We keep losing verge and embankment work because nobody wants a person on the bank with a mower. Contractors and councils want a remote-controlled tracked lawn mower, with a dozer blade in front so that it earns money in winter too. Plan on 200 a year at a middle price. We're a small farm-machinery fabrication shop: there's no money for moulds or casting patterns, and one simple cutting die is the most I'd pay for.

It has to cut 900 mm wide, at any height from 30 to 180 mm, set from the remote. It works on banks up to 30 degrees, up and across, in wet grass, dust, stones and snow, and it should travel at 5 km/h or better. The electrics are 24 V, with 3,000 W for travelling. The blade must take 2,900 N, which is about what the tracks can push before they slip, and its edge should go from 20 mm below ground to 120 mm above. To fit the customers' trailers, stay within 1,450 mm wide, 1,800 mm long, 800 mm high (without the handset on top) and 430 kg dry.

The engine is settled, because our dealers service it: the 608 cc single-cylinder petrol one, 12 kW at 3,600 r/min, about 35 kg, with its shaft pointing down. The shaft is 25.4 mm with a quarter-inch key and ends 80 mm below the mounting face, which has four M10 holes on a 254 mm circle. Blade tips stay under the usual 96 m/s. If the radio drops out or someone hits the stop button, everything that moves has to stop, with the cutter at rest within 5 seconds.

---

**Fitting 900 mm of cut into a trailer**

The trailer decides the layout. A cutting deck ahead of the tracks would leave no uncut strips, but the tracks are about 1,390 mm long and the deck about 905 mm, so that is nearly 2,300 mm against 1,800. The deck therefore hangs between the tracks. The width adds up: 900 mm of cut, 8 mm from knife to skirt, 4 mm of steel, 8 mm from skirt to track and 180 mm of track, the last four on both sides, make 1,300 mm. The price is a strip of uncut grass under each track, so passes must overlap.

One 900 mm rotor on the crankshaft would run at π × 0.9 × 60 = 170 m/s. Geared down to 96 m/s it would be legal, but with the same room ahead and behind it makes the machine 270 mm longer, about 1,900 mm. I use two 460 mm rotors at engine speed: π × 0.46 × 60 = 87 m/s. They stand 440 mm apart across the machine, so their cuts overlap by 20 mm, and 170 mm apart fore and aft, which leaves 12 mm between their circles.

Each rotor has two swinging knives of 5 mm wear steel. At full speed a knife pulls 0.28 kg × 0.155 m × 377² = 6 kN, which is about 80 MPa of shear where its bolt narrows to the M12 thread. A knife that meets a stone folds back. Each rotor has its own V belt, which pulls 6,000 W / 21.5 m/s = 280 N at an even share and can slip on a strike. The skirts and the rear wall reach 3 mm below the knives. A rubber flap closes the front, 99 mm ahead of the tips; only 43 mm of it hangs free, so it can't swing into them.

**Lifting the engine with the deck**

With the engine on the frame, its belts would have to follow 180 mm of deck travel over a 236 mm span, a slope of up to 37 degrees. So the engine, alternator and both rotors are mounted on the deck, and the belt centres never change. The deck is 4 mm plate with a 6 mm pad welded under it that ties engine and spindles together.

That puts about 110 kg on the lift. Four bell cranks on the frame rails carry it through hangers, a square tie joins the two cranks on each side, and a cross shaft joins the rear pair so that the sides rise together. At the lowest cut the rods move only 0.30 mm for each millimetre of deck: 1,080 N / 2 / 0.30 = 1,800 N per actuator, of 4,000. One actuator would just lift it, but with the rest of the machine resting on the deck it would have to hold 2,550 / 0.30 = 8,500 N, over its 8,000. Hence two. Their screws lock themselves, so the cut height needs no power to hold.

Hangers can't take side load. Two 25 mm hardened posts do, in bronze bushes on the frame with 0.5 mm of play. The bushes' screw holes allow 2 mm of adjustment each way, because a welded frame won't put them exactly over the posts.

**Climbing and pushing**

Each track has a 1,500 W, 3,000 r/min brushless motor on a 20:1 worm gearbox: 4.77 N m × 20 × 0.8 = 76 N m, with 160 N m for short peaks. An in-line gearbox would waste less power, but its motor would lie at axle height, 202 mm up, in slush and cuttings. The worm turns the corner, so the motor stands upright inside the rear box. This worm can run backwards, so the motor has a spring-applied brake.

The nine-tooth sprocket moves the track 9 × 72 = 648 mm a turn, on a radius of 103 mm. At 150 r/min that is 5.8 km/h. Peak torque pushes 2 × 160 / 0.103 = 3,100 N. A 30 degree climb at 370 kg, with a tenth of the weight as rolling drag, needs 110 N m a track: above rated, below peak. Rated torque is enough for about 18 degrees.

The 25 mm C45 drive shaft runs from the gearbox's hollow hub through a flange bearing to the sprocket. At peak torque its keys carry 12.8 kN on 42 × 3 mm, or 102 MPa. The track's pull, 1,550 N at 102 mm outside the bearing, bends the shaft to 103 MPa; the track's tension adds to that, so fatigue must be worked out before release. Four road wheels a side, the middle two on a rocker that swings 3 degrees, spread the weight over 840 mm of track, about 12 kPa. A screw pushes the front idler out to tension the track.

**The blade's pull on the frame**

The blade is folded from 4 mm S355, 1,300 mm long so that it clears a path for the tracks. With the edge 30 mm below ground, 2,900 N acts 242 mm under the pivot while the rod has a lever of only 95 mm: 7,400 N, of the 10,000 the actuator holds. The rod pulls up and back, so each of the two pivots sees about 4.5 kN, not half the push. That is why the low cross bar is braced by two channels up to the front tube as well as by the arms at its ends.

**Fuel and current on a bank**

The tank holds 6 litres. Its floor falls at 32 degrees from both sides to a middle sump, so all but about 0.1 litre still reaches the outlet across a 30 degree bank. Fore and aft the floor is level: on a 30 degree climb about the last quarter litre lies against the lower end wall, out of reach.

Two 12 V, 35 Ah batteries and an 80 A alternator feed the 24 V system. Both travel motors at their limit draw 140 A, so the batteries supply 60 A and last under half an hour. Loss of signal, or the stop button, opens the travel contactor, drops the actuator relays and earths the ignition. The rotors have no brake or clutch and coast down against the engine. So they also spin while the blade clears snow or the machine drives to its trailer. Before release the cutter belts need an electromagnetic clutch-brake on the crankshaft that brakes without power, within the 5 seconds; how it fits the 80 mm of shaft has to be worked out.

**How the shop makes it**

At 200 a year without moulds, nearly everything is laser-cut, folded, sawn or turned; most of it is then welded and powder-coated. The main frame tubes are 45 × 45 × 3 mm. Road wheels and top rollers are turned from aluminium bar, with a groove over the track's pockets to save weight. In PA6, bearings 0.08 mm tight would be loose after 25 K of warming (47 mm × 68 × 10⁻⁶ × 25), and swelling in the wet would do the same. In aluminium they sit 0.03 mm tight, of which that warming takes 0.013 mm (47 mm × 11 × 10⁻⁶ × 25). The flap uses the one cutting die. Large panels need their edges brushed by hand, which is real bench time. Engine, tracks, motors, gearboxes, actuators, bearings and, apart from the relay board, electrics are bought.

The frame is welded with its track beams in a jig. The deck is completed on a bench and comes up from below into the hoisted frame; then lift, tracks, tank, rear box, blade and hood follow. The belts are tensioned from above through slots in the deck. The dozer's cable follows the inside of the left rail, and engine leads and fuel hose hang in loops that allow for the deck's travel.

**Against the brief**

- Cut: 900 mm, met. Height 20 to 200 mm, met.
- Tip speed: 87 m/s, met.
- Travel: 5.8 km/h at 24 V, met up to about 18 degrees of climb. At 30 degrees, 1,500 W × 0.8 / 110 N m × 0.103 m leaves 1.1 m/s, about 4 km/h: missed there. The full 3,000 W lasts only as long as the batteries can help, under half an hour. Holding 5 km/h there takes 2 × 110 × 1.39 / 0.103 / 0.8 = 3,700 W, or 3,700 × 430 / 370 = 4,300 W at the 430 kg limit. Are these two limits acceptable, or may travel take more power and a larger alternator, at the cutter's expense?
- 30 degree bank: torque for short climbs only, missed for long ones; motor heating is to be tested. For long climbs it needs, before release, motors that give 110 × 430 / 370 / (20 × 0.8) = 8 N m continuously, enough at the 430 kg limit; they will be heavier and longer, so their room under the lid and the ratings of gearboxes and controllers must be checked. Across it, even a centre of gravity at hood height would shift only 640 × tan 30° = 370 mm, inside the 560 mm to the track's middle. Up it, the end wheels are only 420 mm from the middle, so its place fore and aft must be worked out. The engine's oil supply at that angle and the tracks' grip on wet grass are to be tested; if they fall short, it needs deeper lugs or the engine maker's remedy.
- Blade: 2,900 N, met at the actuator, the welded structure to be proved by test. Edge from 30 mm below to 150 mm above ground, met. Raised, it still bends taller grass before the knives reach it: open until it lifts higher or comes off quickly for mowing (with its arms, now two pivot bolts and a pin).
- Size: 1,300 mm wide, 1,632 mm long with the blade up, about 710 mm high with the key in the fuel cap, met.
- Mass: not shown. 370 kg dry is budgeted; the pieces may add up to nearer 390, which leaves 40 kg of the 430 for the stronger motors and the clutch-brake. All of it must be added up, then confirmed on a scale. The model still has the 1,500 W travel motors and no clutch-brake.
- Stopping: the lifts stop at once, and so does travel if each motor's brake, whose torque isn't specified yet, gives well over the 430 × 9.81 × 0.5 × 0.103 / 2 / 20 = 5.4 N m that holds the machine on the bank; I estimate 4 seconds for the rotors against the engine, to be tested, and again with the clutch-brake. Rotors at rest while the blade clears snow: missed until it is fitted.
- Engine interface: met with the present pulley, open with the clutch-brake. Limit on tooling: met. Price: not costed; that takes quotes and shop hours.
- Dust, wet, snow and stones: not shown. The rear box has foam seals, but its air slots are open and need a filter and splash guard, then spray and thrown-stone tests.

design.py (build123d, millimetres) builds the pieces and their assembly, and ends with product, the parts list, where each made piece names the folder of its shop programs. Its other words: bodies: what moves as one, the first standing still; joins: how the copies of a body hold; joints: a tree, each at 0 in the pose drawn; stops: copies that meet at the end of a range; loops: pins that close a linkage; couples: gears, screws, belts and cables; rolls: how it runs on the floor; cables: drawn only; order: each copy with the way it comes from, and how far; show: about six seconds of the product at work; along: threaded on before the wire is fixed; digs: goes into the ground; yearly: how many are made in a year; spec: the ratings, loads, sizes and flows of such a product; drives: what moves each axis; tools: tool points with their payload. Part 1 of 5:

FILE: design.py
"""Remote-controlled tracked mower: 900 mm cut, 608 cc engine, dozer blade. The blade is toward -y; +x is the machine's left."""
import functools
from math import acos, asin, atan2, cos, degrees, dist, hypot, pi, radians, sin, tan

from build123d import *


# Stock
SHEET, PLATE, LINK, BRACKET, HEAVY = 2, 4, 6, 8, 10
TUBE, TUBE_WALL, TUBE_R = 45, 3, 4
CLEAR = {3: 3.4, 4: 4.5, 5: 5.5, 6: 6.6, 8: 9, 10: 11, 12: 13, 16: 17, 20: 20.5}
PITCH = {3: 0.5, 4: 0.7, 5: 0.8, 6: 1, 8: 1.25, 10: 1.5, 12: 1.75, 16: 2, 20: 2.5}
PIN_PLAY = 0.3
EDGE_BREAK = 0.3  # on cut edges that a hand meets; brushed on at the bench before coating, as these pieces are too long for the tumbler
STANDOFF_D, CLINCH_D = 4.2, 8.7  # holes for M3 standoffs and M6 clinch nuts
CRUSH_D = {8: 14, 10: 16}  # sleeves that keep a through bolt from crushing a box tube; their welds are dressed flush
CRUSH_HOLE = {bolt: d + 0.25 for bolt, d in CRUSH_D.items()}

# Main frame
FRAME_TOP, FRAME_HALF, FRAME_FRONT, FRAME_CORNER = 445, 385, -570, 125
FRAME_Z, FRAME_UNDER = FRAME_TOP - TUBE / 2, FRAME_TOP - TUBE
RAIL_X, FRONT_Y = FRAME_HALF - TUBE / 2, FRAME_FRONT + TUBE / 2
MITRE = 22.5
RAIL_FRONT = FRAME_FRONT + FRAME_CORNER + TUBE / 2 * tan(radians(MITRE))
FRONT_HALF = RAIL_X - (RAIL_FRONT - FRONT_Y)
CORNER_HALF = hypot(RAIL_X - FRONT_HALF, RAIL_FRONT - FRONT_Y) / 2
RAIL_REAR = 348
REAR_Y = RAIL_REAR + TUBE / 2
LEG_Y, LEG_LEAN, LEG_FOOT = -415, 20, 125
LEG_LENGTH = (FRAME_UNDER - LEG_FOOT) / cos(radians(LEG_LEAN))
STUB_D, STUB_WALL, FRONT_STUB_Z = 40, 4, 150
REAR_STUB, CROSS_TUBE = (459, 134), (667, 160)
BAR_W, BAR_H, BAR_Y, BAR_Z = 30, 40, -544, 212
ARM_SWEEP, ARM_LENGTH = 30, 150
ARM_ROOT = (RAIL_X + (FRAME_UNDER - BAR_Z) * tan(radians(LEG_LEAN)), LEG_Y - TUBE / 2)
BAR_HALF = ARM_ROOT[0] - (ARM_ROOT[1] - BAR_Y) * tan(radians(ARM_SWEEP)) - BAR_W / 2 / cos(radians(ARM_SWEEP))
CHANNEL_X, CHANNEL_W, CHANNEL_DEEP = 177, 50, 40
CLIPS, CLIP_DROP, CONDUIT_D = (-345, -150, 75), 18, 12
GUARD_HOLES, GUARD_HOLE_Z = (-218, -140, 140, 218), 426
CHANNEL_LENGTH = FRAME_UNDER - BAR_Z - BAR_H / 2 - 2 * LINK

# Rubber track 180 x 72 x 41 and running gear
TRACK_X, TRACK_W, TRACK_PITCH, TRACK_LINKS = 560, 180, 72, 41
CARCASS, LUG_H, HORN_H, HORN_GAP, POCKET_W = 16, 16, 20, 42, 22
TEETH, TOOTH_H, SPROCKET_T = 9, 11, 20
AXLE_Z, SPROCKET_Y, IDLER_Y = 202, 575, -560
ROOT_R = round(TEETH * TRACK_PITCH / 2 / pi - CARCASS / 2)
ROAD_R, ROLLER_R, END_WHEEL_Y, ROCKER_REACH = 60, 55, 420, 140
ROAD_Z, ROLLER_Z = LUG_H + CARCASS + ROAD_R, AXLE_Z + ROOT_R - ROLLER_R
RIM_W, HUB_W, HUB_D, SHOULDER_D, FORK_PLAY = 40, 44, 64, 41, 0.4  # the treads run on the lands beside the track's pockets
IDLER_HOLES, IDLER_HOLE_R, IDLER_HOLE_D, IDLER_SINK = 6, 60, 44, 45
AXLE_D, BEARING_D, BEARING_W, SPACER_D = 20, 47, 14, 28  # 6204 bearing
BEARING_PRESS, ALLOY_PRESS = 0.016, 0.03  # aluminium grows more than the bearing as it warms
BEAM_GAP, BEAM_TOP, BEAM_UNDER, BEAM_FRONT, BEAM_REAR = 60, 177, 68, -440, 462
BEAM_HALF = BEAM_GAP / 2 + LINK
ROCKER_Z, ROCKER_SWING, ROCKER_SLEEVE_D, ROCKER_HALF = 143, 3, 30, BEAM_HALF + 0.5
ROCKER_STOP_Z = ROCKER_Z + ROCKER_REACH * sin(radians(ROCKER_SWING)) - (ROCKER_Z - ROAD_Z) * cos(radians(ROCKER_SWING)) + SPACER_D / 2
GUIDE, GUIDE_WALL, GUIDE_FRONT, GUIDE_LENGTH, GUIDE_END = 50, 4.5, -425, 240, 20
SLIDER, SLIDER_LENGTH, FORK_REACH, FORK_H = 40, 240, 105, 48
FORK_BACK = IDLER_Y + FORK_REACH + LINK

# Track drive: size 63 worm gearbox, 110 mm motor, UCF205 bearing
PLATE_X = 434
GEAR_HALF, GEAR_HUB_HALF, WORM_OFFSET, GEAR_TOP, GEAR_RATIO = 53, 56, 63, 108, 20
GEAR_PILOT, GEAR_CIRCLE, GEAR_TAP = 80, 95, 14  # side face of an NMRV063: 80 h8 pilot, M8 on a 95 circle
ADAPTER_D, ADAPTER_T, PLATE_BORE = 120, 20, 44
GEAR_X = PLATE_X - ADAPTER_T - GEAR_HALF
MOTOR_SQUARE, MOTOR_HOLES, MOTOR_FLANGE, MOTOR_LENGTH, MOTOR_SHAFT = 110, 92, 12, 205, 19
FLANGE_HOLES, FLANGE_T, FLANGE_WIDE, SET_SCREW_Z = 70, 14, 36, 31
SHAFT_D, SHAFT_PLAY, KEY_W, KEY_H, KEY_LENGTH, KEY_SEAT, KEY_END = 25, 0.03, 8, 7, 50, 4, 31  # DIN 6885 key
SPROCKET_HUB_D, SPROCKET_SEAT_D, SPROCKET_HUB_OUT, END_FLOAT = 55, 45, 16, 1
SHAFT_IN, SHAFT_OUT, HUB_IN = GEAR_X - GEAR_HUB_HALF - END_FLOAT, TRACK_X + SPROCKET_HUB_OUT, PLATE_X + BRACKET + FLANGE_WIDE
END_WASHER_D, TAP_DEEP = 45, 28

# Deck; heights are from its top face
DECK_Z, CRANK_Y = 280, -30
DECK_HALF, DECK_CHAMFER, DECK_DEEP, DECK_FRONT = 462, 18, 123, -347
NOSE_HALF, NOSE_FRONT, LIP_LENGTH, LIP_ANGLE = 349, -496, 36, 55
CHEEK_FRONT, WALL_Y, WALL_DEEP, DECK_REAR, ENGINE_HOLE = -490, -440, 80, 385, 100
PAD_UNDER, PAD_LOBE_R = PLATE + LINK, 60
FLAP_W, FLAP_T, FLAP_TOP, FLAP_BOLT_Z, FLAP_BOLTS, FLAP_PITCH = 680, 5, 58, 69, 5, 136  # it hangs over twice its free length ahead of the knives
POST_X, POST_Y, POST_D, POST_LENGTH = 290, -15, 25, 310
FOOT_D, FOOT_T, FOOT_BOSS, FOOT_H, FOOT_CIRCLE = 74, 10, 38, 32, 56
BUSHING_D, BUSHING_LENGTH, BUSHING_FLANGE, BUSHING_T, BUSHING_CIRCLE = 35, 30, 76, 6, 56
POST_PLAY, BUSHING_FLOAT = 0.5, 2  # a post may lean a degree in its bush, and the bush is set to it before it is screwed down
CUT_LOW, CUT_HIGH = 20, 200

# Cutter: two staggered rotors, belt-driven 1:1, whose tips run at 87 m/s at the engine's full speed. Heights are from the deck's top
SWATH, ROTOR_D, STAGGER, KNIFE_Z = 900, 460, 85, -120
SPINDLE_X = (SWATH - ROTOR_D) / 2
SPINDLE_SPAN, DRIVE_TURN = hypot(SPINDLE_X, STAGGER), -degrees(atan2(STAGGER, SPINDLE_X))
SPINDLE_D, SPINDLE_FLANGE, SPINDLE_CIRCLE, SPINDLE_PILOT, SPINDLE_SHOULDER = 25, 86, 66, 30, 32
ROTOR_BEARING_D, ROTOR_BEARING_W, ROTOR_BEARINGS = 52, 15, (-24, -66)  # 6205 bearings, by their upper faces
CUTTER_HUB_D, CUTTER_HUB_CIRCLE = 86, 70
KNIFE_T, KNIFE_BOLT_R, KNIFE_ROOT, KNIFE_LEAD, KNIFE_BEVEL, KNIFE_EDGE = 5, 90, 22, 32, 30, 68
KNIFE_DROP, KNIFE_KNEE, KNIFE_SLOPE, KNIFE_BEND = 10, 30, 20, 20  # the knife is cranked, so that its bolt's head runs above the cut
KNIFE_PIN, KNIFE_HEAD, KNIFE_THREAD = 16, 6, 16  # M12 shoulder bolt
KNIFE_GAP = KNIFE_T + 0.5
BAR_UNDER = KNIFE_Z + KNIFE_DROP + KNIFE_GAP

# Belt drives; u runs from the crankshaft to the left spindle and v across
CRANK_D, CRANK_KEY, CRANK_SHOULDER, CRANK_END, CRANK_BOLT, ENGINE_CIRCLE = 25.4, 6.35, -18, -80, 38.1, 254  # one-inch crankshaft, 7/16-20 UNF
BELT_W, BELT_H, GROOVE_ANGLE, GROOVE_DEEP = 13, 8, 38, 12  # 13 mm V section
ALTERNATOR_BELT_Z, CUTTER_BELT_Z = -28, {1: -43, -1: -58}
PULLEY_D, ALTERNATOR_PULLEY_D, PULLEY_RIM, PULLEY_HUB_D, PULLEY_END = 114, 76, 20, 55, -82
JOCKEY_U, JOCKEY_V, JOCKEY_SLOT, JOCKEY_D, JOCKEY_W, JOCKEY_HUB = 118, 27, (12, 72), 60, 35, 21  # presses on the back of a cutter belt's slack run
JOCKEY_Z = sum(CUTTER_BELT_Z.values()) / 2
ALTERNATOR_Y, ALTERNATOR_EARS, ALTERNATOR_SHAFT, ALTERNATOR_KEY, BELT_TAKE_UP = 264, 72, 17, 5, 40
ALTERNATOR_END, EAR_W, EAR_T = -42, 26, 16
PAN_END, PAN_HALF, PAN_FLANGE, PAN_DEEP = 305, 78, 28, 64
BRANCH_HALF, BRANCH_REAR, BRANCH_DEEP = 106, 370, 51  # the alternator belt's pan, from the crankshaft
CUT_HEIGHT = DECK_Z + KNIFE_Z

# Deck lift; crank sizes are (y, z) from the pivot
PIVOTS = (-243, 157)
CRANK_X, TOP_ARM, TOP_LEAN, TIP_ARM, TIP_RISE = 401, 78, 14, 140, 22
CRANK_TOP = (-TOP_ARM * sin(radians(TOP_LEAN)), TOP_ARM * cos(radians(TOP_LEAN)))
CRANK_TIP = (TIP_ARM * cos(radians(TIP_RISE)), TIP_ARM * sin(radians(TIP_RISE)))
HANGER, LUG_HEIGHT, LINK_EYE_R = 206, 22, 16
HANGER_DROP = FRAME_Z + CRANK_TIP[1] - DECK_Z - LUG_HEIGHT
LUG_Y = CRANK_TIP[0] - (HANGER**2 - HANGER_DROP**2) ** 0.5
SLEEVE_D, SLEEVE_BORE, SLEEVE_COLLAR, BUSH_D, BUSH_PRESS = 20, 12.5, 30, 24, 0.04
CROSS_D, CROSS_BORE, CROSS_PIN, CROSS_PINS, CROSS_BUSH = 35, 25, 8, (285, 315), (28, 20)  # a shaft joins the rear cranks, so that both sides lift as one
EYE_D, SIDE_PLAY = 16, 0.5  # hangers and ties turn on bushes that their bolts clamp
TIE, TIE_END, TIE_EAR_Y, TIE_EAR_Z = 30, 18, 39, 40
TIE_X = CRANK_X - HEAVY / 2 - SIDE_PLAY - TIE / 2
LIFT_BASE, EYE_GAP, EYE_PIN = (335, 562), 21, 10
LIFT_EYE = (TIE_EAR_Y, FRAME_Z + CRANK_TOP[1] + TIE_EAR_Z)
PIN_GRIP = {"Short pin": EYE_GAP + 2 * PLATE + SIDE_PLAY, "Long pin": EYE_GAP + 2 * LINK + SIDE_PLAY}
CLIP_GROOVE, CLIP_T = 8, 1  # DIN 6799 clip
GUIDE_PLATE = (252, -168, 24)

# Dozer; the blade's face is (y, z) from the pivot, from its lip down to its edge
DOZER_PIVOT, DOZER_X, BLADE_LENGTH = (-585, 212), 302, 1300
ARM_EYE_D, ARM_EYE_R, ARM_GAP = 18, 20, HEAVY + 2 * SIDE_PLAY
BLADE_TOP, BLADE_LIP, BLADE_FACETS = (-153, 160), 22, [(100, 255), (94, 238), (98, 217)]
STRAP_X, STRAP_W, STRAP_BOLTS = 298, 56, (38, 40)
PAD_BOLTS, PAD_FROM, PAD_TO, PAD_W, PAD_EYE = (13, 38), 3, 62, 50, (25, 36)
CLEVIS_EYE, CLEVIS_W, CLEVIS_BOLTS = (-598, 398), 44, (412, 433)
EDGE_LOW, EDGE_HIGH = -30, 150

# Hood
HOOD_TOP, HOOD_HALF, HOOD_FRONT, HOOD_REAR, SKIRT = 640, 436, -125, 393, 78
BAY_HALF, BAY_REAR, BAY_R, COLLAR_END, COLLAR_DEEP = 218, 92, 40, 264, 70
HOOD_BOLTS, HOOD_REAR_BOLT = [(281, -47), (418, -47)], (374, 381)
HOOD_HOLES = [(314, 370, 10), (341, 370, 6), (408, 372, 5)]
LAMP_X, LAMP_Z, LAMP_W, LAMP_H, LAMP_SLOTS, LAMP_SLOT_PITCH = 312, 606, 80, 48, 6, 9
STAND_IN, STAND_OUT, STAND_FACE, STAND_SHELF, STAND_BACK = 267, 359, -130, 558, -72
STAND_SCREWS = [(284, -153), (322, -153)]
THROTTLE, THROTTLE_SCREWS = (412, 335), 20
TRANSMITTER, TRANSMITTER_TURN = (53, 310), -7

# Tank, 6 litres; its floor falls to a sump that stays covered on a 30 degree bank
TANK_X, TANK_HALF, TANK_FRONT, TANK_REAR, TANK_TOP, TANK_FOOT = 132, 142, 186, 386, 614, 32
TANK_SIDE, TANK_LAP, TANK_FALL, SUMP_HALF = 70, 16, 32, 16
TANK_DEEP = TANK_SIDE + (TANK_HALF - SHEET - SUMP_HALF) * tan(radians(TANK_FALL))
FILLER, NECK_D, NECK_BORE, NECK_LENGTH, NECK_THREAD, NECK_RELIEF = (243, 345), 42, 34, 44, 14, 4
OUTLET, OUTLET_D, OUTLET_LENGTH, TAP_LENGTH = (TANK_X, (TANK_FRONT + TANK_REAR) / 2), 20, 12, 40
TANK_BOLTS = [TANK_X + s * (TANK_HALF + TANK_FOOT / 2 + SHEET) for s in (-1, 1)]

# Rear box
BOX_FRONT, BOX_REAR, BOX_FLOOR, BOX_HALF, LID_CREASE, LID_SLOPE = 400, 705, 318, PLATE_X - SHEET, 536, 37
BOX_TOP = HOOD_TOP - SHEET
BOX_EAVE = BOX_TOP - (BOX_REAR - LID_CREASE) * tan(radians(LID_SLOPE))
LID_SCREWS, LID_SCREW_X, LID_FLANGE, LID_FLANGE_SPAN = (72, 180), 417, 26, (54, 198)
LID_FRONT, LID_LIP, LID_SIDE, SEAL_W, SEAL_HUG, MOTOR_GAP = 395, 18, 12, 12, 2, 4  # lips and foam seals keep rain and cuttings out
BOX_BOLTS = [(420, 425), (420, 365), (600, 340)]
VENT, FAN_HOLES, BREAKER, BREAKER_SCREWS = (635, 450), 71.5, (430, 588), 66
GROMMET_X, GROMMET_Z, GROMMET_D = 315, 490, 44
BATTERY, BATTERY_X, BATTERY_Y, BATTERY_STRAP_W, TRAY_LIP = (195, 130, 165), 102, 505, 30, 20
FOAM_T, FOAM_SQUEEZED = 6, 4
CONTROLLER, CONTROLLER_HOLES = (215, 640), (150, 70)
CONTACTOR, FUSE_BOX, CHARGE_FUSE, UNIT_SCREWS = (0, 670), (0, 606), (-266, 470), 44
BOARD, BOARD_HOLES, BOARD_AT, BOARD_T, STANDOFF = (190, 100), (180, 90), (40, 570), 1.6, 10
TERMINALS = {"Supply": (88, 8), "Engine": (53, -42), "Right lift": (17, -42), "Left lift": (-34, -42), "Dozer": (-68, -42),
             "Left lamp": (-75, 42), "Flasher": (-58, 42), "Right lamp": (-41, 42), "Radio": (-20, 42), "Stop": (70, 42), "Contactor": (50, 42)}
RECEIVER, RECEIVER_EARS = (-150, 570), [(-32, 0), (32, 0)]
PANEL_Z, PANEL_D, PANEL_X = 460, 22, {"Stop button": -200, "Voltmeter": -100, "Charge socket": 100, "Antenna": 200}
MARKER_Y, MARKER_SCREWS = 488, 70


def polar(length, angle, start=(0, 0)):
    return (start[0] + length * cos(radians(angle)), start[1] + length * sin(radians(angle)))


def turned(point, angle):
    return polar(hypot(*point), degrees(atan2(point[1], point[0])) + angle)


def crank_angle(cut):
    lug = (LUG_Y, DECK_Z + LUG_HEIGHT + cut - CUT_HEIGHT - FRAME_Z)
    span = hypot(*lug)
    return degrees(atan2(lug[1], lug[0]) + acos((TIP_ARM**2 + span**2 - HANGER**2) / (2 * TIP_ARM * span))) - TIP_RISE


def lift_length(cut):
    top = turned(CRANK_TOP, crank_angle(cut))
    return dist(LIFT_BASE, (LIFT_EYE[0] + top[0] - CRANK_TOP[0], LIFT_EYE[1] + top[1] - CRANK_TOP[1]))


BLADE_FACE = [BLADE_TOP]
for facet in BLADE_FACETS:
    BLADE_FACE.append(polar(*facet, BLADE_FACE[-1]))


def on_facet(k, along, behind=0):
    """A point of the blade: so far down facet k, and so far behind its face."""
    return polar(behind, BLADE_FACETS[k][1] + 90, polar(along, BLADE_FACETS[k][1], BLADE_FACE[k]))


def dozer_angle(height):
    reach = hypot(*BLADE_FACE[-1])
    return degrees(asin((DOZER_PIVOT[1] - height) / reach) - asin(-BLADE_FACE[-1][1] / reach))


def dozer_eye(angle=0):
    y, z = turned(on_facet(1, *PAD_EYE), angle)
    return (DOZER_PIVOT[0] + y, DOZER_PIVOT[1] + z)


LIFT_SPAN = [lift_length(cut) for cut in (CUT_LOW, CUT_HEIGHT, CUT_HIGH)]
DOZER_SPAN = [dist(CLEVIS_EYE, dozer_eye(angle)) for angle in (dozer_angle(EDGE_HIGH), 0, dozer_angle(EDGE_LOW))]

X, Y, UP, DOWN, AHEAD = (1, 0, 0), (0, 1, 0), (0, 0, 1), (0, 0, -1), (0, -1, 0)
LOW = (Align.CENTER, Align.CENTER, Align.MIN)
HIGH = (Align.CENTER, Align.CENTER, Align.MAX)


def folded(points, t, r=None):
    """Section of a folded strip of thickness t that lies to the left of points; r is the inside radius of its bends."""
    r, points = r or t, [Vector(p) for p in points]
    ways = [(b - a).normalized() for a, b in zip(points, points[1:])]
    lefts = [Vector(-w.Y, w.X) for w in (ways[0], *ways, ways[-1])]
    backs = [p + (a + b) * t / (1 + a.dot(b)) for p, a, b in zip(points, lefts, lefts[1:])]
    with BuildSketch() as strip:
        Polygon(*points, *backs[::-1], align=None)
        for k in range(1, len(points) - 1):
            inner, outer = (backs[k], points[k]) if ways[k - 1].cross(ways[k]).Z > 0 else (points[k], backs[k])
            fillet(strip.vertices().sort_by_distance(outer)[0], r + t)
            fillet(strip.vertices().sort_by_distance(inner)[0], r)
    return strip.sketch


def outline(points, r=0):
    """A polygon; a third number in a point, or else r, rounds that corner."""
    corners = [p[:2] for p in points]
    area = sum(a[0] * b[1] - a[1] * b[0] for a, b in zip(corners, corners[1:] + corners[:1]))
    with BuildSketch() as shape:
        Polygon(*(corners if area > 0 else corners[::-1]), align=None)
        for p in points:
            if radius := p[2] if len(p) > 2 else r:
                fillet(shape.vertices().sort_by_distance((*p[:2], 0))[0], radius)
    return shape.sketch


def cut_edges(sheet):
    """All that the laser leaves sharp on a sheet's two faces, across its bends."""
    faces, sharp = {face: face.edges() for face in sheet.faces()}, []
    skin = list(sheet.faces().sort_by(SortBy.AREA)[-2:])
    for face in skin:
        for edge in faces[face]:
            beyond = next(other for other, edges in faces.items() if other != face and edge in edges)
            if beyond.normal_at(edge @ 0.5).get_angle(face.normal_at(edge @ 0.5)) > 1:
                sharp.append(edge)
            elif beyond not in skin:
                skin.append(beyond)
    return sharp


def brushed(blank, holes=False):
    """A laser-cut piece with the edges of its outline and cut-outs broken; with holes, those of its round holes too."""
    with BuildPart() as piece:
        add(blank)
        chamfer([edge for edge in cut_edges(piece.part) if holes or not edge.is_closed], EDGE_BREAK)
    return piece.part


def tangents(circles):
    """The directions, square to each straight run, of a band that goes anticlockwise round circles (x, y, r)."""
    return [degrees(atan2(b[1] - a[1], b[0] - a[0]) - acos((a[2] - b[2]) / dist(a[:2], b[:2]))) for a, b in zip(circles, circles[1:] + circles[:1])]


def wrapped(circles):
    """The outline of a band that goes anticlockwise round circles (x, y, r); one with a negative r presses on its back."""
    normals = tangents(circles)
    with BuildSketch() as shape:
        with BuildLine():
            for k, (x, y, r) in enumerate(circles):
                following = circles[(k + 1) % len(circles)]
                CenterArc((x, y), abs(r), normals[k - 1] + 180 * (r < 0), (normals[k] - normals[k - 1]) % 360 - 360 * (r < 0))
                Line(polar(r, normals[k], (x, y)), polar(following[2], normals[k], following[:2]))
        make_face()
    return shape.sketch


def sawn(w, h, wall, start, end, mitres=(0, 0)):
    """Box tube along x, w wide along y; a mitre moves its cut by tan(mitre) x y."""
    with BuildPart() as tube:
        with BuildSketch(Plane.YZ.offset(start - w)):
            RectangleRounded(w, h, wall + 1)
            RectangleRounded(w - 2 * wall, h - 2 * wall, 1, mode=Mode.SUBTRACT)
        extrude(amount=end - start + 2 * w)
        for x, mitre, keep in zip((start, end), mitres, (Keep.TOP, Keep.BOTTOM)):
            split(bisect_by=Plane((x, 0, 0), z_dir=(1, -tan(radians(mitre)), 0)), keep=keep)
    return tube.part


def lathed(profile):
    """A round piece about z from its half section (r, z)."""
    with BuildPart() as piece:
        with BuildSketch(Plane.XZ):
            add(outline(profile))
        revolve(axis=Axis.Z)
    return piece.part


def ring_profile(bore, d, length, lead=0):
    """Half section of a chamfered ring; lead chamfers its bore too."""
    outside = [(bore / 2 + lead, 0), (d / 2 - 0.5, 0), (d / 2, 0.5), (d / 2, length - 0.5), (d / 2 - 0.5, length), (bore / 2 + lead, length)]
    return [(bore / 2, lead), *outside, (bore / 2, length - lead)] if lead else outside


def axis_at(point, way, x_dir=None):
    """The place whose z points along way."""
    return Location(Plane(origin=point, z_dir=way, x_dir=x_dir))


def square(side):
    return [(a * side / 2, b * side / 2) for a in (-1, 1) for b in (-1, 1)]


def on_circle(d):
    return [polar(d / 2, angle) for angle in (45, 135, 225, 315)]


# ---- Main frame
def make_side_rail():
    with BuildPart() as rail:
        add(sawn(TUBE, TUBE, TUBE_WALL, RAIL_FRONT, RAIL_REAR, (MITRE, 0)))
        for y, d in zip(PIVOTS, (SLEEVE_D, CROSS_D)):
            with Locations(axis_at((y, 0, 0), Y)):
                Hole(d / 2)
        with Locations(*[axis_at((y, TUBE / 2, 0), Y) for y in CLIPS]):
            Hole(3 / 2, TUBE_WALL)
    return rail.part


def make_corner_tube():
    with BuildPart() as tube:
        add(sawn(TUBE, TUBE, TUBE_WALL, -CORNER_HALF, CORNER_HALF, (MITRE, -MITRE)))
    return tube.part


WELD_SINK = 20  # takes the weld round a sleeve, which is dressed flush
FRONT_SLEEVES, BAR_SLEEVES = ([axis_at((s * CHANNEL_X, y, k * h / 2), (0, 0, k)) for s in (-1, 1) for k in (-1, 1)] for y, h in ((BAR_Y - FRONT_Y, TUBE), (0, BAR_H)))


def make_front_tube():
    with BuildPart() as tube:
        add(sawn(TUBE, TUBE, TUBE_WALL, -FRONT_HALF, FRONT_HALF, (MITRE, -MITRE)))
        with Locations(*FRONT_SLEEVES):
            CounterSinkHole(CRUSH_HOLE[10] / 2, WELD_SINK / 2, TUBE_WALL, 90)
        with Locations(*[axis_at((0, 0, z - FRAME_Z), (0, 1, 0)) for z in CLEVIS_BOLTS]):
            Hole(CRUSH_HOLE[8] / 2)
        with Locations(*[axis_at((x, -TUBE / 2, GUARD_HOLE_Z - FRAME_Z), AHEAD) for x in GUARD_HOLES]):
            Hole(CLEAR[8] / 2, TUBE_WALL)  # spare holes for front fittings
    return tube.part


def make_rear_tube():
    with BuildPart() as tube:
        add(sawn(TUBE, TUBE, TUBE_WALL, -PLATE_X, PLATE_X))
        with Locations(*[(x, 0) for x in TANK_BOLTS]):
            Hole(CRUSH_HOLE[8] / 2)
    return tube.part


def make_cross_tube():
    """Ties the two drive plates together behind the gearboxes"""
    with BuildPart() as tube:
        add(sawn(BAR_W, BAR_H, TUBE_WALL, -PLATE_X, PLATE_X))
    return tube.part


def make_leg():
    with BuildPart() as leg:
        add(sawn(TUBE, TUBE, TUBE_WALL, 0, LEG_LENGTH, (LEG_LEAN, LEG_LEAN)))
    return leg.part


FRONT_STUB_IN = RAIL_X + (FRAME_UNDER - FRONT_STUB_Z) * tan(radians(LEG_LEAN)) + TUBE / 2 / cos(radians(LEG_LEAN))
FRONT_STUB_LENGTH, REAR_STUB_LENGTH = TRACK_X - BEAM_HALF - FRONT_STUB_IN, TRACK_X - BEAM_HALF - PLATE_X - BRACKET


def make_front_stub():
    with BuildPart() as stub:
        with BuildSketch(Plane.YZ.offset(FRONT_STUB_LENGTH)):
            Circle(STUB_D / 2)
            Circle(STUB_D / 2 - STUB_WALL, mode=Mode.SUBTRACT)
        extrude(amount=-FRONT_STUB_LENGTH - STUB_D)
        split(bisect_by=Plane((0, 0, 0), z_dir=(1, tan(radians(LEG_LEAN)), 0)))
    return stub.part


def make_rear_stub():
    with BuildPart() as stub:
        with BuildSketch(Plane.YZ):
            Circle(STUB_D / 2)
            Circle(STUB_D / 2 - STUB_WALL, mode=Mode.SUBTRACT)
        extrude(amount=REAR_STUB_LENGTH)
    return stub.part


def make_bumper_arm():
    with BuildPart() as arm:
        add(sawn(BAR_W, BAR_H, TUBE_WALL, 0, ARM_LENGTH, (ARM_SWEEP, 0)))
    return arm.part


def make_arm_plug():
    """Closes the bumper arm; a bolt blanks its tapped hole."""
    with BuildPart() as plug:
        with BuildSketch():
            RectangleRounded(BAR_W, BAR_H, TUBE_R)
            Circle(8 / 2, mode=Mode.SUBTRACT)
        extrude(amount=HEAVY)
    return plug.part


def make_low_bar():
    with BuildPart() as bar:
        add(sawn(BAR_W, BAR_H, TUBE_WALL, -BAR_HALF, BAR_HALF, (-ARM_SWEEP, ARM_SWEEP)))
        with Locations(*BAR_SLEEVES):
            CounterSinkHole(CRUSH_HOLE[10] / 2, WELD_SINK / 2, TUBE_WALL, 90)
    return bar.part


def crush_sleeve(bolt, length):
    with BuildPart() as sleeve:
        Cylinder(CRUSH_D[bolt] / 2, length)
        Hole(CLEAR[bolt] / 2)
    return sleeve.part


def make_small_sleeve():
    return crush_sleeve(8, TUBE)


def make_large_sleeve():
    return crush_sleeve(10, TUBE)


def make_bar_sleeve():
    return crush_sleeve(10, BAR_H)


def make_dozer_lug():
    back = BAR_Y - BAR_W / 2 - DOZER_PIVOT[0]
    with BuildPart() as lug:
        with BuildSketch():
            add(outline([(back, -17, 0), (back, 17, 0), (-18, 17), (-18, -17)], 16))
            Circle((12 + PIN_PLAY) / 2, mode=Mode.SUBTRACT)
        extrude(amount=LINK / 2, both=True)
    return lug.part


def make_channel():
    with BuildPart() as channel:
        with BuildSketch(Plane.YZ):
            Rectangle(CHANNEL_W, CHANNEL_DEEP, align=(Align.CENTER, Align.MIN))
            with Locations((0, PLATE)):
                Rectangle(CHANNEL_W - 2 * PLATE, CHANNEL_DEEP, align=(Align.CENTER, Align.MIN), mode=Mode.SUBTRACT)
        extrude(amount=CHANNEL_LENGTH)
    return channel.part


def make_channel_end():
    with BuildPart() as end:
        with BuildSketch():
            RectangleRounded(CHANNEL_W, CHANNEL_DEEP, 2)
            Circle(CLEAR[10] / 2, mode=Mode.SUBTRACT)
        extrude(amount=LINK)
    return end.part


def make_drive_plate_blank():
    """Carries gearbox, shaft bearing and box; its origin is on the sprocket's axis."""
    corners = [(340, 452), (500, 452), (630, 350), (690, 200), (690, 130), (660, 108), (436, 108), (436, 312), (340, 385)]
    with BuildPart() as plate:
        with BuildSketch():
            with Locations((-SPROCKET_Y, -AXLE_Z)):
                add(outline(corners, 10))
            with Locations(*[(y - SPROCKET_Y, z - AXLE_Z) for y, z in BOX_BOLTS]):
                Circle(8 / 2, mode=Mode.SUBTRACT)
            with Locations(square(FLANGE_HOLES)):
                Circle(CLEAR[10] / 2, mode=Mode.SUBTRACT)
            Circle(PLATE_BORE / 2, mode=Mode.SUBTRACT)
            with Locations((-65, 135)):
                SlotOverall(130, 60, rotation=90, mode=Mode.SUBTRACT)
        extrude(amount=BRACKET / 2, both=True)
    return plate.part


def make_drive_plate():
    return brushed(make_drive_plate_blank())


def make_guide_plate():
    """Holds a post's bush and a hood stand; its origin is on the post."""
    inner, front, rear = GUIDE_PLATE[0] - POST_X, GUIDE_PLATE[1] - POST_Y, GUIDE_PLATE[2] - POST_Y
    outer = FRAME_HALF - TUBE - POST_X
    with BuildPart() as plate:
        with BuildSketch():
            add(outline([(inner, front, 15), (outer, front), (outer, rear), (inner, rear, 25)]))
            Circle(BUSHING_D / 2 + BUSHING_FLOAT + 0.5, mode=Mode.SUBTRACT)
        extrude(amount=BRACKET / 2, both=True)
        with Locations(on_circle(BUSHING_CIRCLE)):
            Hole(6 / 2)
        with Locations(*[(x - POST_X, y - POST_Y) for x, y in STAND_SCREWS]):
            Hole(8 / 2)
    return plate.part


SLEEVE_SEAT = CRANK_X - HEAVY / 2 - FRAME_HALF
SLEEVE_JOURNAL = HEAVY + 0.5
CRANK_SLEEVE = [(SLEEVE_BORE / 2, -TUBE - 2), (SLEEVE_D / 2 - 0.55, -TUBE - 2), (SLEEVE_D / 2 - 0.05, -TUBE - 1.5), (SLEEVE_D / 2 - 0.05, 0), (SLEEVE_COLLAR / 2, 0), (SLEEVE_COLLAR / 2, SLEEVE_SEAT),
                (SLEEVE_D / 2 - 0.05, SLEEVE_SEAT), (SLEEVE_D / 2 - 0.05, SLEEVE_SEAT + SLEEVE_JOURNAL - 0.5), (SLEEVE_D / 2 - 0.55, SLEEVE_SEAT + SLEEVE_JOURNAL), (SLEEVE_BORE / 2, SLEEVE_SEAT + SLEEVE_JOURNAL)]


def make_crank_sleeve():
    """Welded through the rail; a front lift crank turns on its outer end."""
    with BuildPart() as sleeve:
        add(lathed(CRANK_SLEEVE))
    return sleeve.part


SHAFT_SLEEVE_IN, SHAFT_SLEEVE_OUT = FRAME_HALF - TUBE - 2, CRANK_X - HEAVY / 2 - SIDE_PLAY
SHAFT_SLEEVE = ring_profile(CROSS_BUSH[0], CROSS_D - 0.1, SHAFT_SLEEVE_OUT - SHAFT_SLEEVE_IN, 0.5)


def make_shaft_sleeve():
    """Welded through the rail; the cross shaft's bush is pressed into its outer end"""
    with BuildPart() as sleeve:
        add(lathed(SHAFT_SLEEVE))
    return sleeve.part


POST_TOP, POST_CAP_HOLE = BOX_TOP - LINK, (HOOD_REAR_BOLT[0] - TIE_X, HOOD_REAR_BOLT[1] - REAR_Y)
POST_EAR_R, POST_EAR_ROOT = 13, 50


def make_actuator_post():
    """Stands on the rear tube, wall over wall, and takes a lift actuator's thrust"""
    with BuildPart() as post:
        add(sawn(TUBE, TUBE, TUBE_WALL, 0, POST_TOP - FRAME_TOP))
    return post.part


def make_post_ear():
    """One of two that take a lift actuator's rear eye; its origin is on the pin."""
    back = RAIL_REAR - LIFT_BASE[0]
    with BuildPart() as ear:
        with BuildSketch():
            add(outline([(back, -POST_EAR_ROOT / 2, 0), (back, POST_EAR_ROOT / 2, 0), (-POST_EAR_R, POST_EAR_R), (-POST_EAR_R, -POST_EAR_R)], 12))
            Circle((EYE_PIN + PIN_PLAY) / 2, mode=Mode.SUBTRACT)
        extrude(amount=LINK / 2, both=True)
    return ear.part


def make_post_cap():
    with BuildPart() as cap:
        with BuildSketch():
            RectangleRounded(TUBE, TUBE, 3)
        extrude(amount=LINK / 2, both=True)
        with Locations(POST_CAP_HOLE):
            Hole(6 / 2)
    return cap.part


# ---- Running gear
def make_beam_side():
    """One of two cheeks over the road wheels, drawn in (y, z). Its ear holds the top roller, and the edge of its middle cut-out stops the rocker."""
    ear = ROLLER_Z + 24
    side = [(BEAM_FRONT, BEAM_TOP, 0), (BEAM_FRONT, 160), (-452, 120), (-452, BEAM_UNDER, 22), (-250, BEAM_UNDER), (-205, ROCKER_STOP_Z), (205, ROCKER_STOP_Z), (250, BEAM_UNDER),
            (445, BEAM_UNDER), (483, 108), (483, 141), (BEAM_REAR, 166, 0), (BEAM_REAR, BEAM_TOP, 0), (40, BEAM_TOP), (22, ear, 22), (-22, ear, 22), (-40, BEAM_TOP)]
    with BuildPart() as cheek:
        with BuildSketch():
            add(outline(side, 10))
            with Locations((-END_WHEEL_Y, ROAD_Z), (END_WHEEL_Y, ROAD_Z), (0, ROLLER_Z)):
                Circle((AXLE_D + PIN_PLAY) / 2, mode=Mode.SUBTRACT)
            with Locations((0, ROCKER_Z)):
                Circle((ROCKER_SLEEVE_D + PIN_PLAY) / 2, mode=Mode.SUBTRACT)
        extrude(amount=LINK / 2, both=True)
    return cheek.part


def make_beam_top():
    with BuildPart() as top:
        with BuildSketch():
            Rectangle(BEAM_GAP, BEAM_REAR - BEAM_FRONT, align=(Align.CENTER, Align.MIN))
        extrude(amount=PLATE)
    return top.part


def make_guide_tube():
    with BuildPart() as tube:
        add(sawn(GUIDE, GUIDE, GUIDE_WALL, 0, GUIDE_LENGTH))
    return tube.part


def make_guide_end():
    with BuildPart() as end:
        with BuildSketch():
            RectangleRounded(GUIDE - 4, GUIDE - 4, 4)
            Circle(16 / 2, mode=Mode.SUBTRACT)
        extrude(amount=GUIDE_END)
    return end.part


def make_slider():
    with BuildPart() as tube:
        add(sawn(SLIDER, SLIDER, TUBE_WALL, 0, SLIDER_LENGTH))
    return tube.part


def make_slider_plug():
    with BuildPart() as plug:
        with BuildSketch():
            RectangleRounded(SLIDER - 2 * TUBE_WALL - 0.1, SLIDER - 2 * TUBE_WALL - 0.1, 2)
        extrude(amount=LINK)
    return plug.part


def make_fork_arm():
    """One of two that hold the idler; its origin is on the axle."""
    with BuildPart() as arm:
        with BuildSketch():
            add(outline([(FORK_REACH, -FORK_H / 2), (FORK_REACH, FORK_H / 2), (-25, FORK_H / 2, 22), (-25, -FORK_H / 2, 22)]))
            Circle((AXLE_D + PIN_PLAY) / 2, mode=Mode.SUBTRACT)
        extrude(amount=LINK / 2, both=True)
    return arm.part


def make_fork_back():
    with BuildPart() as back:
        with BuildSketch():
            Rectangle(BEAM_GAP + 2 * LINK, FORK_H)
        extrude(amount=LINK)
    return back.part


def make_rocker_plate_blank():
    drop = ROAD_Z - ROCKER_Z
    with BuildPart() as plate:
        with BuildSketch():
            for s in (-1, 1):
                add(wrapped([(0, 0, 28), (s * ROCKER_REACH, drop, 23)]))
            with Locations((0, 0), (-ROCKER_REACH, drop), (ROCKER_REACH, drop)):
                Circle((AXLE_D + PIN_PLAY) / 2, mode=Mode.SUBTRACT)
        extrude(amount=LINK / 2, both=True)
    return plate.part


def make_rocker_plate():
    return brushed(make_rocker_plate_blank())


def wheel_profile(radius, press=BEARING_PRESS, grooved=False):
    """Half section of a wheel that runs between the track's horns on two 6204 bearings; a groove over the track's pockets saves weight."""
    seat, face = (BEARING_D - press) / 2, HUB_W / 2
    half = [(SHOULDER_D / 2, face - BEARING_W), (seat, face - BEARING_W), (seat, face - 0.5), (seat + 0.5, face), (HUB_D / 2 - 1, face), (HUB_D / 2, face - 1), (HUB_D / 2, RIM_W / 2), (radius - 1, RIM_W / 2), (radius, RIM_W / 2 - 1)]
    if grooved:
        half += [(radius, POCKET_W / 2), (radius - 1, POCKET_W / 2 - 1), (HUB_D / 2, POCKET_W / 2 - 1)]
    return half + [(r, -z) for r, z in half[::-1]]


def make_road_wheel():
    with BuildPart() as wheel:
        add(lathed(wheel_profile(ROAD_R, ALLOY_PRESS, True)))
    return wheel.part


IDLER_MOUTHS = [axis_at((*polar(IDLER_HOLE_R, 360 * n / IDLER_HOLES), k * RIM_W / 2), (0, 0, k)) for k in (1, -1) for n in range(IDLER_HOLES)]


def make_idler():
    with BuildPart() as wheel:
        add(lathed(wheel_profile(ROOT_R)))
        with Locations(*IDLER_MOUTHS):
            CounterSinkHole(IDLER_HOLE_D / 2, IDLER_SINK / 2, RIM_W, 90)
    return wheel.part


def make_top_roller():
    with BuildPart() as wheel:
        add(lathed(wheel_profile(ROLLER_R, ALLOY_PRESS, True)))
    return wheel.part


def spacer_profile(bore, d, length, room):
    """Between two bearings; its collar keeps it on the axis of a bore of size room until the axle is in."""
    ring = ring_profile(bore, d, length, 0.5)
    return ring[:4] + [(d / 2, length / 2 - 3), (room / 2 - 0.4, length / 2 - 3), (room / 2 - 0.4, length / 2 + 3), (d / 2, length / 2 + 3)] + ring[4:]


INNER_SPACER = spacer_profile(CLEAR[20], SPACER_D, HUB_W - 2 * BEARING_W, SHOULDER_D)
SIDE_SPACER = ring_profile(CLEAR[20], SPACER_D, (BEAM_GAP - FORK_PLAY - HUB_W) / 2)
ROCKER_SPACER = ring_profile(CLEAR[20], SPACER_D, ROCKER_HALF - HUB_W / 2)
ROCKER_SLEEVE = ring_profile(CLEAR[20], ROCKER_SLEEVE_D, 2 * ROCKER_HALF)


def make_inner_spacer():
    with BuildPart() as spacer:
        add(lathed(INNER_SPACER))
    return spacer.part


def make_side_spacer():
    with BuildPart() as spacer:
        add(lathed(SIDE_SPACER))
    return spacer.part


def make_rocker_spacer():
    with BuildPart() as spacer:
        add(lathed(ROCKER_SPACER))
    return spacer.part


def make_rocker_sleeve():
    with BuildPart() as sleeve:
        add(lathed(ROCKER_SLEEVE))
    return sleeve.part


# ---- Track drive
def make_sprocket():
    with BuildPart() as sprocket:
        with BuildSketch():
            Circle(ROOT_R)
            with PolarLocations(0, TEETH, 90):
                add(outline([(ROOT_R - 4, -15), (ROOT_R + TOOTH_H, -8, 4), (ROOT_R + TOOTH_H, 8, 4), (ROOT_R - 4, 15)]))
            with PolarLocations(60, 6):
                Circle(15, mode=Mode.SUBTRACT)
            Circle((SPROCKET_SEAT_D + PIN_PLAY) / 2, mode=Mode.SUBTRACT)
        extrude(amount=SPROCKET_T / 2, both=True)
    return sprocket.part


def keyed_bore(d, width, top):
    """A bore with a keyway along x that reaches top from the axis."""
    with BuildSketch() as bore:
        Circle(d / 2)
        Rectangle(top, width, align=(Align.MIN, Align.CENTER))
    return bore.sketch


HUB_LENGTH, HUB_RELIEF = SHAFT_OUT - HUB_IN, 30
HUB_SHOULDER = TRACK_X - SPROCKET_T / 2 - HUB_IN
KEYWAY_TOP = SHAFT_D / 2 + 3.3
SPROCKET_HUB = [(16.5, 0), (SPROCKET_SEAT_D / 2 - 1, 0), (SPROCKET_SEAT_D / 2, 1), (SPROCKET_SEAT_D / 2, HUB_RELIEF), (SPROCKET_HUB_D / 2, HUB_RELIEF + 5), (SPROCKET_HUB_D / 2, HUB_SHOULDER), (SPROCKET_SEAT_D / 2, HUB_SHOULDER),
                (SPROCKET_SEAT_D / 2, HUB_LENGTH - 1), (SPROCKET_SEAT_D / 2 - 1, HUB_LENGTH), (SHAFT_D / 2, HUB_LENGTH), (SHAFT_D / 2, HUB_RELIEF + 4), (16.5, HUB_RELIEF)]


def make_sprocket_hub():
    with BuildPart() as hub:
        add(lathed(SPROCKET_HUB))
        extrude(keyed_bore(SHAFT_D, KEY_W, KEYWAY_TOP), amount=HUB_LENGTH, mode=Mode.SUBTRACT)
    return hub.part


SHAFT_LENGTH = SHAFT_OUT - SHAFT_IN
SHAFT_KEYS = (KEY_END, SHAFT_LENGTH - KEY_END)
SHAFT_R = (SHAFT_D - SHAFT_PLAY) / 2
DRIVE_SHAFT = [(0, 0), (SHAFT_R - 1, 0), (SHAFT_R, 1), (SHAFT_R, SHAFT_LENGTH - 1), (SHAFT_R - 1, SHAFT_LENGTH), (0, SHAFT_LENGTH)]


def make_drive_shaft():
    with BuildPart() as shaft:
        add(lathed(DRIVE_SHAFT))
        with Locations(axis_at((0, 0, 0), (0, 0, -1)), (0, 0, SHAFT_LENGTH)):
            Hole(10 / 2, TAP_DEEP)
        with BuildSketch(Plane.YZ.offset(SHAFT_D / 2 - KEY_SEAT)):
            with Locations(*[(0, z) for z in SHAFT_KEYS]):
                SlotOverall(KEY_LENGTH, KEY_W, rotation=90)
        extrude(amount=KEY_H, mode=Mode.SUBTRACT)
    return shaft.part


GEAR_SCREWS = [polar(GEAR_CIRCLE / 2, angle) for angle in (0, 90, 180, 270)]
SUNK_HEAD = 17.9  # ISO 10642 M8
PILOT_R, SPIGOT_R = GEAR_PILOT / 2 + 0.02, (PLATE_BORE - PIN_PLAY) / 2
ADAPTER = [(PILOT_R + 0.5, 0), (ADAPTER_D / 2 - 1, 0), (ADAPTER_D / 2, 1), (ADAPTER_D / 2, ADAPTER_T - 1), (ADAPTER_D / 2 - 1, ADAPTER_T), (SPIGOT_R, ADAPTER_T), (SPIGOT_R, ADAPTER_T + 4), (SPIGOT_R - 1, ADAPTER_T + 5),
           (15, ADAPTER_T + 5), (15, 4), (PILOT_R, 4), (PILOT_R, 0.5)]


def make_gearbox_adapter():
    """Sits on the gearbox's pilot, centres it in the drive plate, and takes the flange bearing's bolts."""
    with BuildPart() as adapter:
        add(lathed(ADAPTER))
        with Locations(*[(x, y, ADAPTER_T) for x, y in GEAR_SCREWS]):
            CounterSinkHole(CLEAR[8] / 2, SUNK_HEAD / 2, counter_sink_angle=90)
        with Locations(square(FLANGE_HOLES)):
            Hole(10 / 2)
    return adapter.part


def make_end_washer():
    with BuildPart() as washer:
        with BuildSketch():
            Circle(END_WASHER_D / 2)
            Circle(11.5 / 2, mode=Mode.SUBTRACT)
        extrude(amount=LINK)
    return washer.part


# ---- Deck
DECK_SECTION = [(DECK_HALF, -DECK_DEEP), (DECK_HALF, -DECK_CHAMFER), (DECK_HALF - DECK_CHAMFER, 0), (DECK_CHAMFER - DECK_HALF, 0), (-DECK_HALF, -DECK_CHAMFER), (-DECK_HALF, -DECK_DEEP)]
# Places on the deck, from the crankshaft
POSTS = {s: (s * POST_X, POST_Y - CRANK_Y) for s in (-1, 1)}
SPINDLES = {s: (s * SPINDLE_X, -s * STAGGER) for s in (-1, 1)}
JOCKEYS = {s: turned((s * JOCKEY_U, s * JOCKEY_V), DRIVE_TURN) for s in (-1, 1)}
FOOT_SCREWS = [(a + x, b + y) for a, b in POSTS.values() for x, y in on_circle(FOOT_CIRCLE)]
SPINDLE_BOLTS = [(a + x, b + y) for a, b in SPINDLES.values() for x, y in on_circle(SPINDLE_CIRCLE)]
PAN_HOLES, BRANCH_HOLES = [(s * (PAN_END + 16), k * 50) for s in (-1, 1) for k in (-1, 1)], [(s * 60, BRANCH_REAR + 16) for s in (-1, 1)]
PAN_SCREWS = [turned(point, DRIVE_TURN) for point in PAN_HOLES] + BRANCH_HOLES
FLAP_BOLT_X = [(k - (FLAP_BOLTS - 1) / 2) * FLAP_PITCH for k in range(FLAP_BOLTS)]
FLAP_SLITS, FLAP_SLIT_TOP = [k * FLAP_PITCH / 2 for k in range(1 - FLAP_BOLTS, FLAP_BOLTS)], WALL_DEEP + 4


def through_holes():
    """What goes through both the deck and its pad, drawn about the crankshaft."""
    with BuildSketch() as holes:
        Circle(ENGINE_HOLE / 2)
        with Locations(*on_circle(ENGINE_CIRCLE), *POSTS.values()):
            Circle(CLEAR[10] / 2)
        with Locations(SPINDLE_BOLTS):
            Circle(CLEAR[8] / 2)
        with PolarLocations(0, 2, DRIVE_TURN):
            with Locations((JOCKEY_U, sum(JOCKEY_SLOT) / 2)):
                SlotCenterToCenter(JOCKEY_SLOT[1] - JOCKEY_SLOT[0], CLEAR[10], rotation=90)
    return holes.sketch

def make_deck_blank():
    holes = through_holes()
    with BuildPart() as deck:
        extrude(Plane.XZ.offset(-DECK_FRONT) * folded(DECK_SECTION, PLATE), amount=DECK_REAR - DECK_FRONT, dir=(0, 1, 0))
        extrude(Plane.YZ * folded([(DECK_FRONT, 0), (NOSE_FRONT, 0), polar(LIP_LENGTH, 180 + LIP_ANGLE, (NOSE_FRONT, 0))], PLATE), amount=NOSE_HALF, both=True)
        with BuildSketch():
            with Locations((0, CRANK_Y)):
                add(holes)
                with Locations(FOOT_SCREWS + PAN_SCREWS):
                    Circle(CLEAR[6] / 2)
            with Locations((0, ALTERNATOR_Y)):
                SlotCenterToCenter(BELT_TAKE_UP, 44, rotation=90)
                with GridLocations(2 * ALTERNATOR_EARS, 0, 2, 1):
                    SlotCenterToCenter(BELT_TAKE_UP, CLEAR[8], rotation=90)
        extrude(amount=-PLATE, mode=Mode.SUBTRACT)
    return deck.part


def make_deck():
    return brushed(make_deck_blank())


def make_left_cheek():
    """Closes the deck's shoulder and the side of its nose."""
    with BuildPart() as cheek:
        extrude(Plane.XY.offset(-PLATE) * folded([(DECK_HALF - PLATE, DECK_FRONT + PLATE), (NOSE_HALF - PLATE, DECK_FRONT + PLATE), (NOSE_HALF - PLATE, CHEEK_FRONT)], PLATE), amount=DECK_DEEP - PLATE, dir=(0, 0, -1))
        chamfer(cheek.edges().filter_by(Axis.Y).group_by(Axis.X)[-1].sort_by(Axis.Z)[-1], DECK_CHAMFER - 2)
    return cheek.part


def make_right_cheek():
    with BuildPart() as cheek:
        add(mirror(make_left_cheek(), Plane.YZ, mode=Mode.PRIVATE))
    return cheek.part


def make_front_wall_blank():
    with BuildPart() as wall:
        with BuildSketch():
            with Locations((0, -PLATE)):
                Rectangle(2 * (NOSE_HALF - PLATE), WALL_DEEP - PLATE, align=(Align.CENTER, Align.MAX))
            with Locations(*[(x, -FLAP_BOLT_Z) for x in FLAP_BOLT_X]):
                Circle(CLEAR[6] / 2, mode=Mode.SUBTRACT)
        extrude(amount=PLATE)
    return wall.part


def make_front_wall():
    return brushed(make_front_wall_blank())


def make_rear_wall_blank():
    """Closes the deck to below the knives"""
    with BuildPart() as wall:
        with BuildSketch():
            add(outline(DECK_SECTION))
        extrude(amount=PLATE)
    return wall.part


def make_rear_wall():
    return brushed(make_rear_wall_blank())


def make_engine_pad_blank():
    """Welded under the deck; ties engine, spindles and guide posts together, and is the roof of the belt pans"""
    holes, rear = through_holes(), BRANCH_REAR + PAN_FLANGE
    with BuildPart() as pad:
        with BuildSketch():
            RectangleRounded(2 * (PAN_END + PAN_FLANGE), 2 * (PAN_HALF + LINK), 10, rotation=DRIVE_TURN)
            add(outline([(-112, -112), (112, -112), (112, rear), (-112, rear)], 15))
            for s in (-1, 1):
                add(wrapped([(*POSTS[s], PAD_LOBE_R), (*SPINDLES[s], PAD_LOBE_R)]))
            with Locations((0, (PAN_HALF + 45 + BRANCH_REAR - 15) / 2)):
                RectangleRounded(2 * ALTERNATOR_EARS + EAR_W + 10, BRANCH_REAR - 15 - PAN_HALF - 45, 10, mode=Mode.SUBTRACT)  # the nut plate slides in here
            add(holes, mode=Mode.SUBTRACT)
            with Locations(*SPINDLES.values()):
                Circle((SPINDLE_PILOT + PIN_PLAY) / 2, mode=Mode.SUBTRACT)
        extrude(amount=LINK)
        with Locations(FOOT_SCREWS + PAN_SCREWS):
            Hole(6 / 2)
    return pad.part


def make_engine_pad():
    return brushed(make_engine_pad_blank())


def make_deck_lug():
    with BuildPart() as lug:
        with BuildSketch():
            add(outline([(-28, -LUG_HEIGHT), (28, -LUG_HEIGHT), (12, LINK_EYE_R, 12), (-12, LINK_EYE_R, 12)]))
            Circle((10 + PIN_PLAY) / 2, mode=Mode.SUBTRACT)
        extrude(amount=HEAVY / 2, both=True)
    return lug.part


def make_flap():
    with BuildPart() as flap:
        with BuildSketch():
            with Locations((0, -FLAP_TOP)):
                Rectangle(FLAP_W, DECK_DEEP - FLAP_TOP, align=(Align.CENTER, Align.MAX))
            with Locations(*[(x, -FLAP_BOLT_Z) for x in FLAP_BOLT_X]):
                Circle(CLEAR[6] / 2, mode=Mode.SUBTRACT)
            with Locations(*[(x, -DECK_DEEP) for x in FLAP_SLITS]):
                RectangleRounded(FLAP_T, 2 * (DECK_DEEP - FLAP_SLIT_TOP), 2, mode=Mode.SUBTRACT)
        extrude(amount=FLAP_T)
    return flap.part


def make_flap_strip_blank():
    with BuildPart() as strip:
        with BuildSketch():
            with Locations((0, -FLAP_BOLT_Z)):
                RectangleRounded(FLAP_W, 2 * (FLAP_BOLT_Z - FLAP_TOP), 3)
            with Locations(*[(x, -FLAP_BOLT_Z) for x in FLAP_BOLT_X]):
                Circle(CLEAR[6] / 2, mode=Mode.SUBTRACT)
        extrude(amount=PLATE)
    return strip.part


def make_flap_strip():
    return brushed(make_flap_strip_blank())


POST_FOOT = [(POST_D / 2 + 0.02, 0), (FOOT_D / 2, 0), (FOOT_D / 2, FOOT_T - 1), (FOOT_D / 2 - 1, FOOT_T), (FOOT_BOSS / 2, FOOT_T), (FOOT_BOSS / 2, FOOT_H - 1), (FOOT_BOSS / 2 - 1, FOOT_H), (POST_D / 2 + 0.52, FOOT_H), (POST_D / 2 + 0.02, FOOT_H - 0.5)]


def make_post_foot():
    with BuildPart() as foot:
        add(lathed(POST_FOOT))
        with Locations(on_circle(FOOT_CIRCLE)):
            Hole(CLEAR[6] / 2)
    return foot.part


GUIDE_POST = [(0, 0), (POST_D / 2 - 1, 0), (POST_D / 2, 1), (POST_D / 2, POST_LENGTH - 1), (POST_D / 2 - 1, POST_LENGTH), (0, POST_LENGTH)]


def make_guide_post():
    with BuildPart() as post:
        add(lathed(GUIDE_POST))
        with Locations(axis_at((0, 0, 0), (0, 0, -1))):
            Hole(10 / 2, TAP_DEEP)
    return post.part


BUSHING_R, BUSHING_UNDER = (POST_D + POST_PLAY) / 2, BUSHING_T - BUSHING_LENGTH
GUIDE_BUSH = [(BUSHING_R + 1, BUSHING_UNDER), (BUSHING_D / 2 - 1, BUSHING_UNDER), (BUSHING_D / 2, BUSHING_UNDER + 1), (BUSHING_D / 2, 0), (BUSHING_FLANGE / 2, 0), (BUSHING_FLANGE / 2, BUSHING_T - 0.5), (BUSHING_FLANGE / 2 - 0.5, BUSHING_T),
              (BUSHING_R + 1, BUSHING_T), (BUSHING_R, BUSHING_T - 1), (BUSHING_R, BUSHING_UNDER + 1)]


def make_guide_bush():
    """Takes only the deck's side loads; the hangers keep it level."""
    with BuildPart() as bush:
        add(lathed(GUIDE_BUSH))
        with Locations(on_circle(BUSHING_CIRCLE)):
            Hole(6 / 2 + BUSHING_FLOAT)
    return bush.part


# ---- Cutter and belt drives; in the turned pieces z = 0 is the deck's top
GROOVE_LEAN = tan(radians(GROOVE_ANGLE / 2))
ENGINE_GROOVES = [ALTERNATOR_BELT_Z, *CUTTER_BELT_Z.values()]
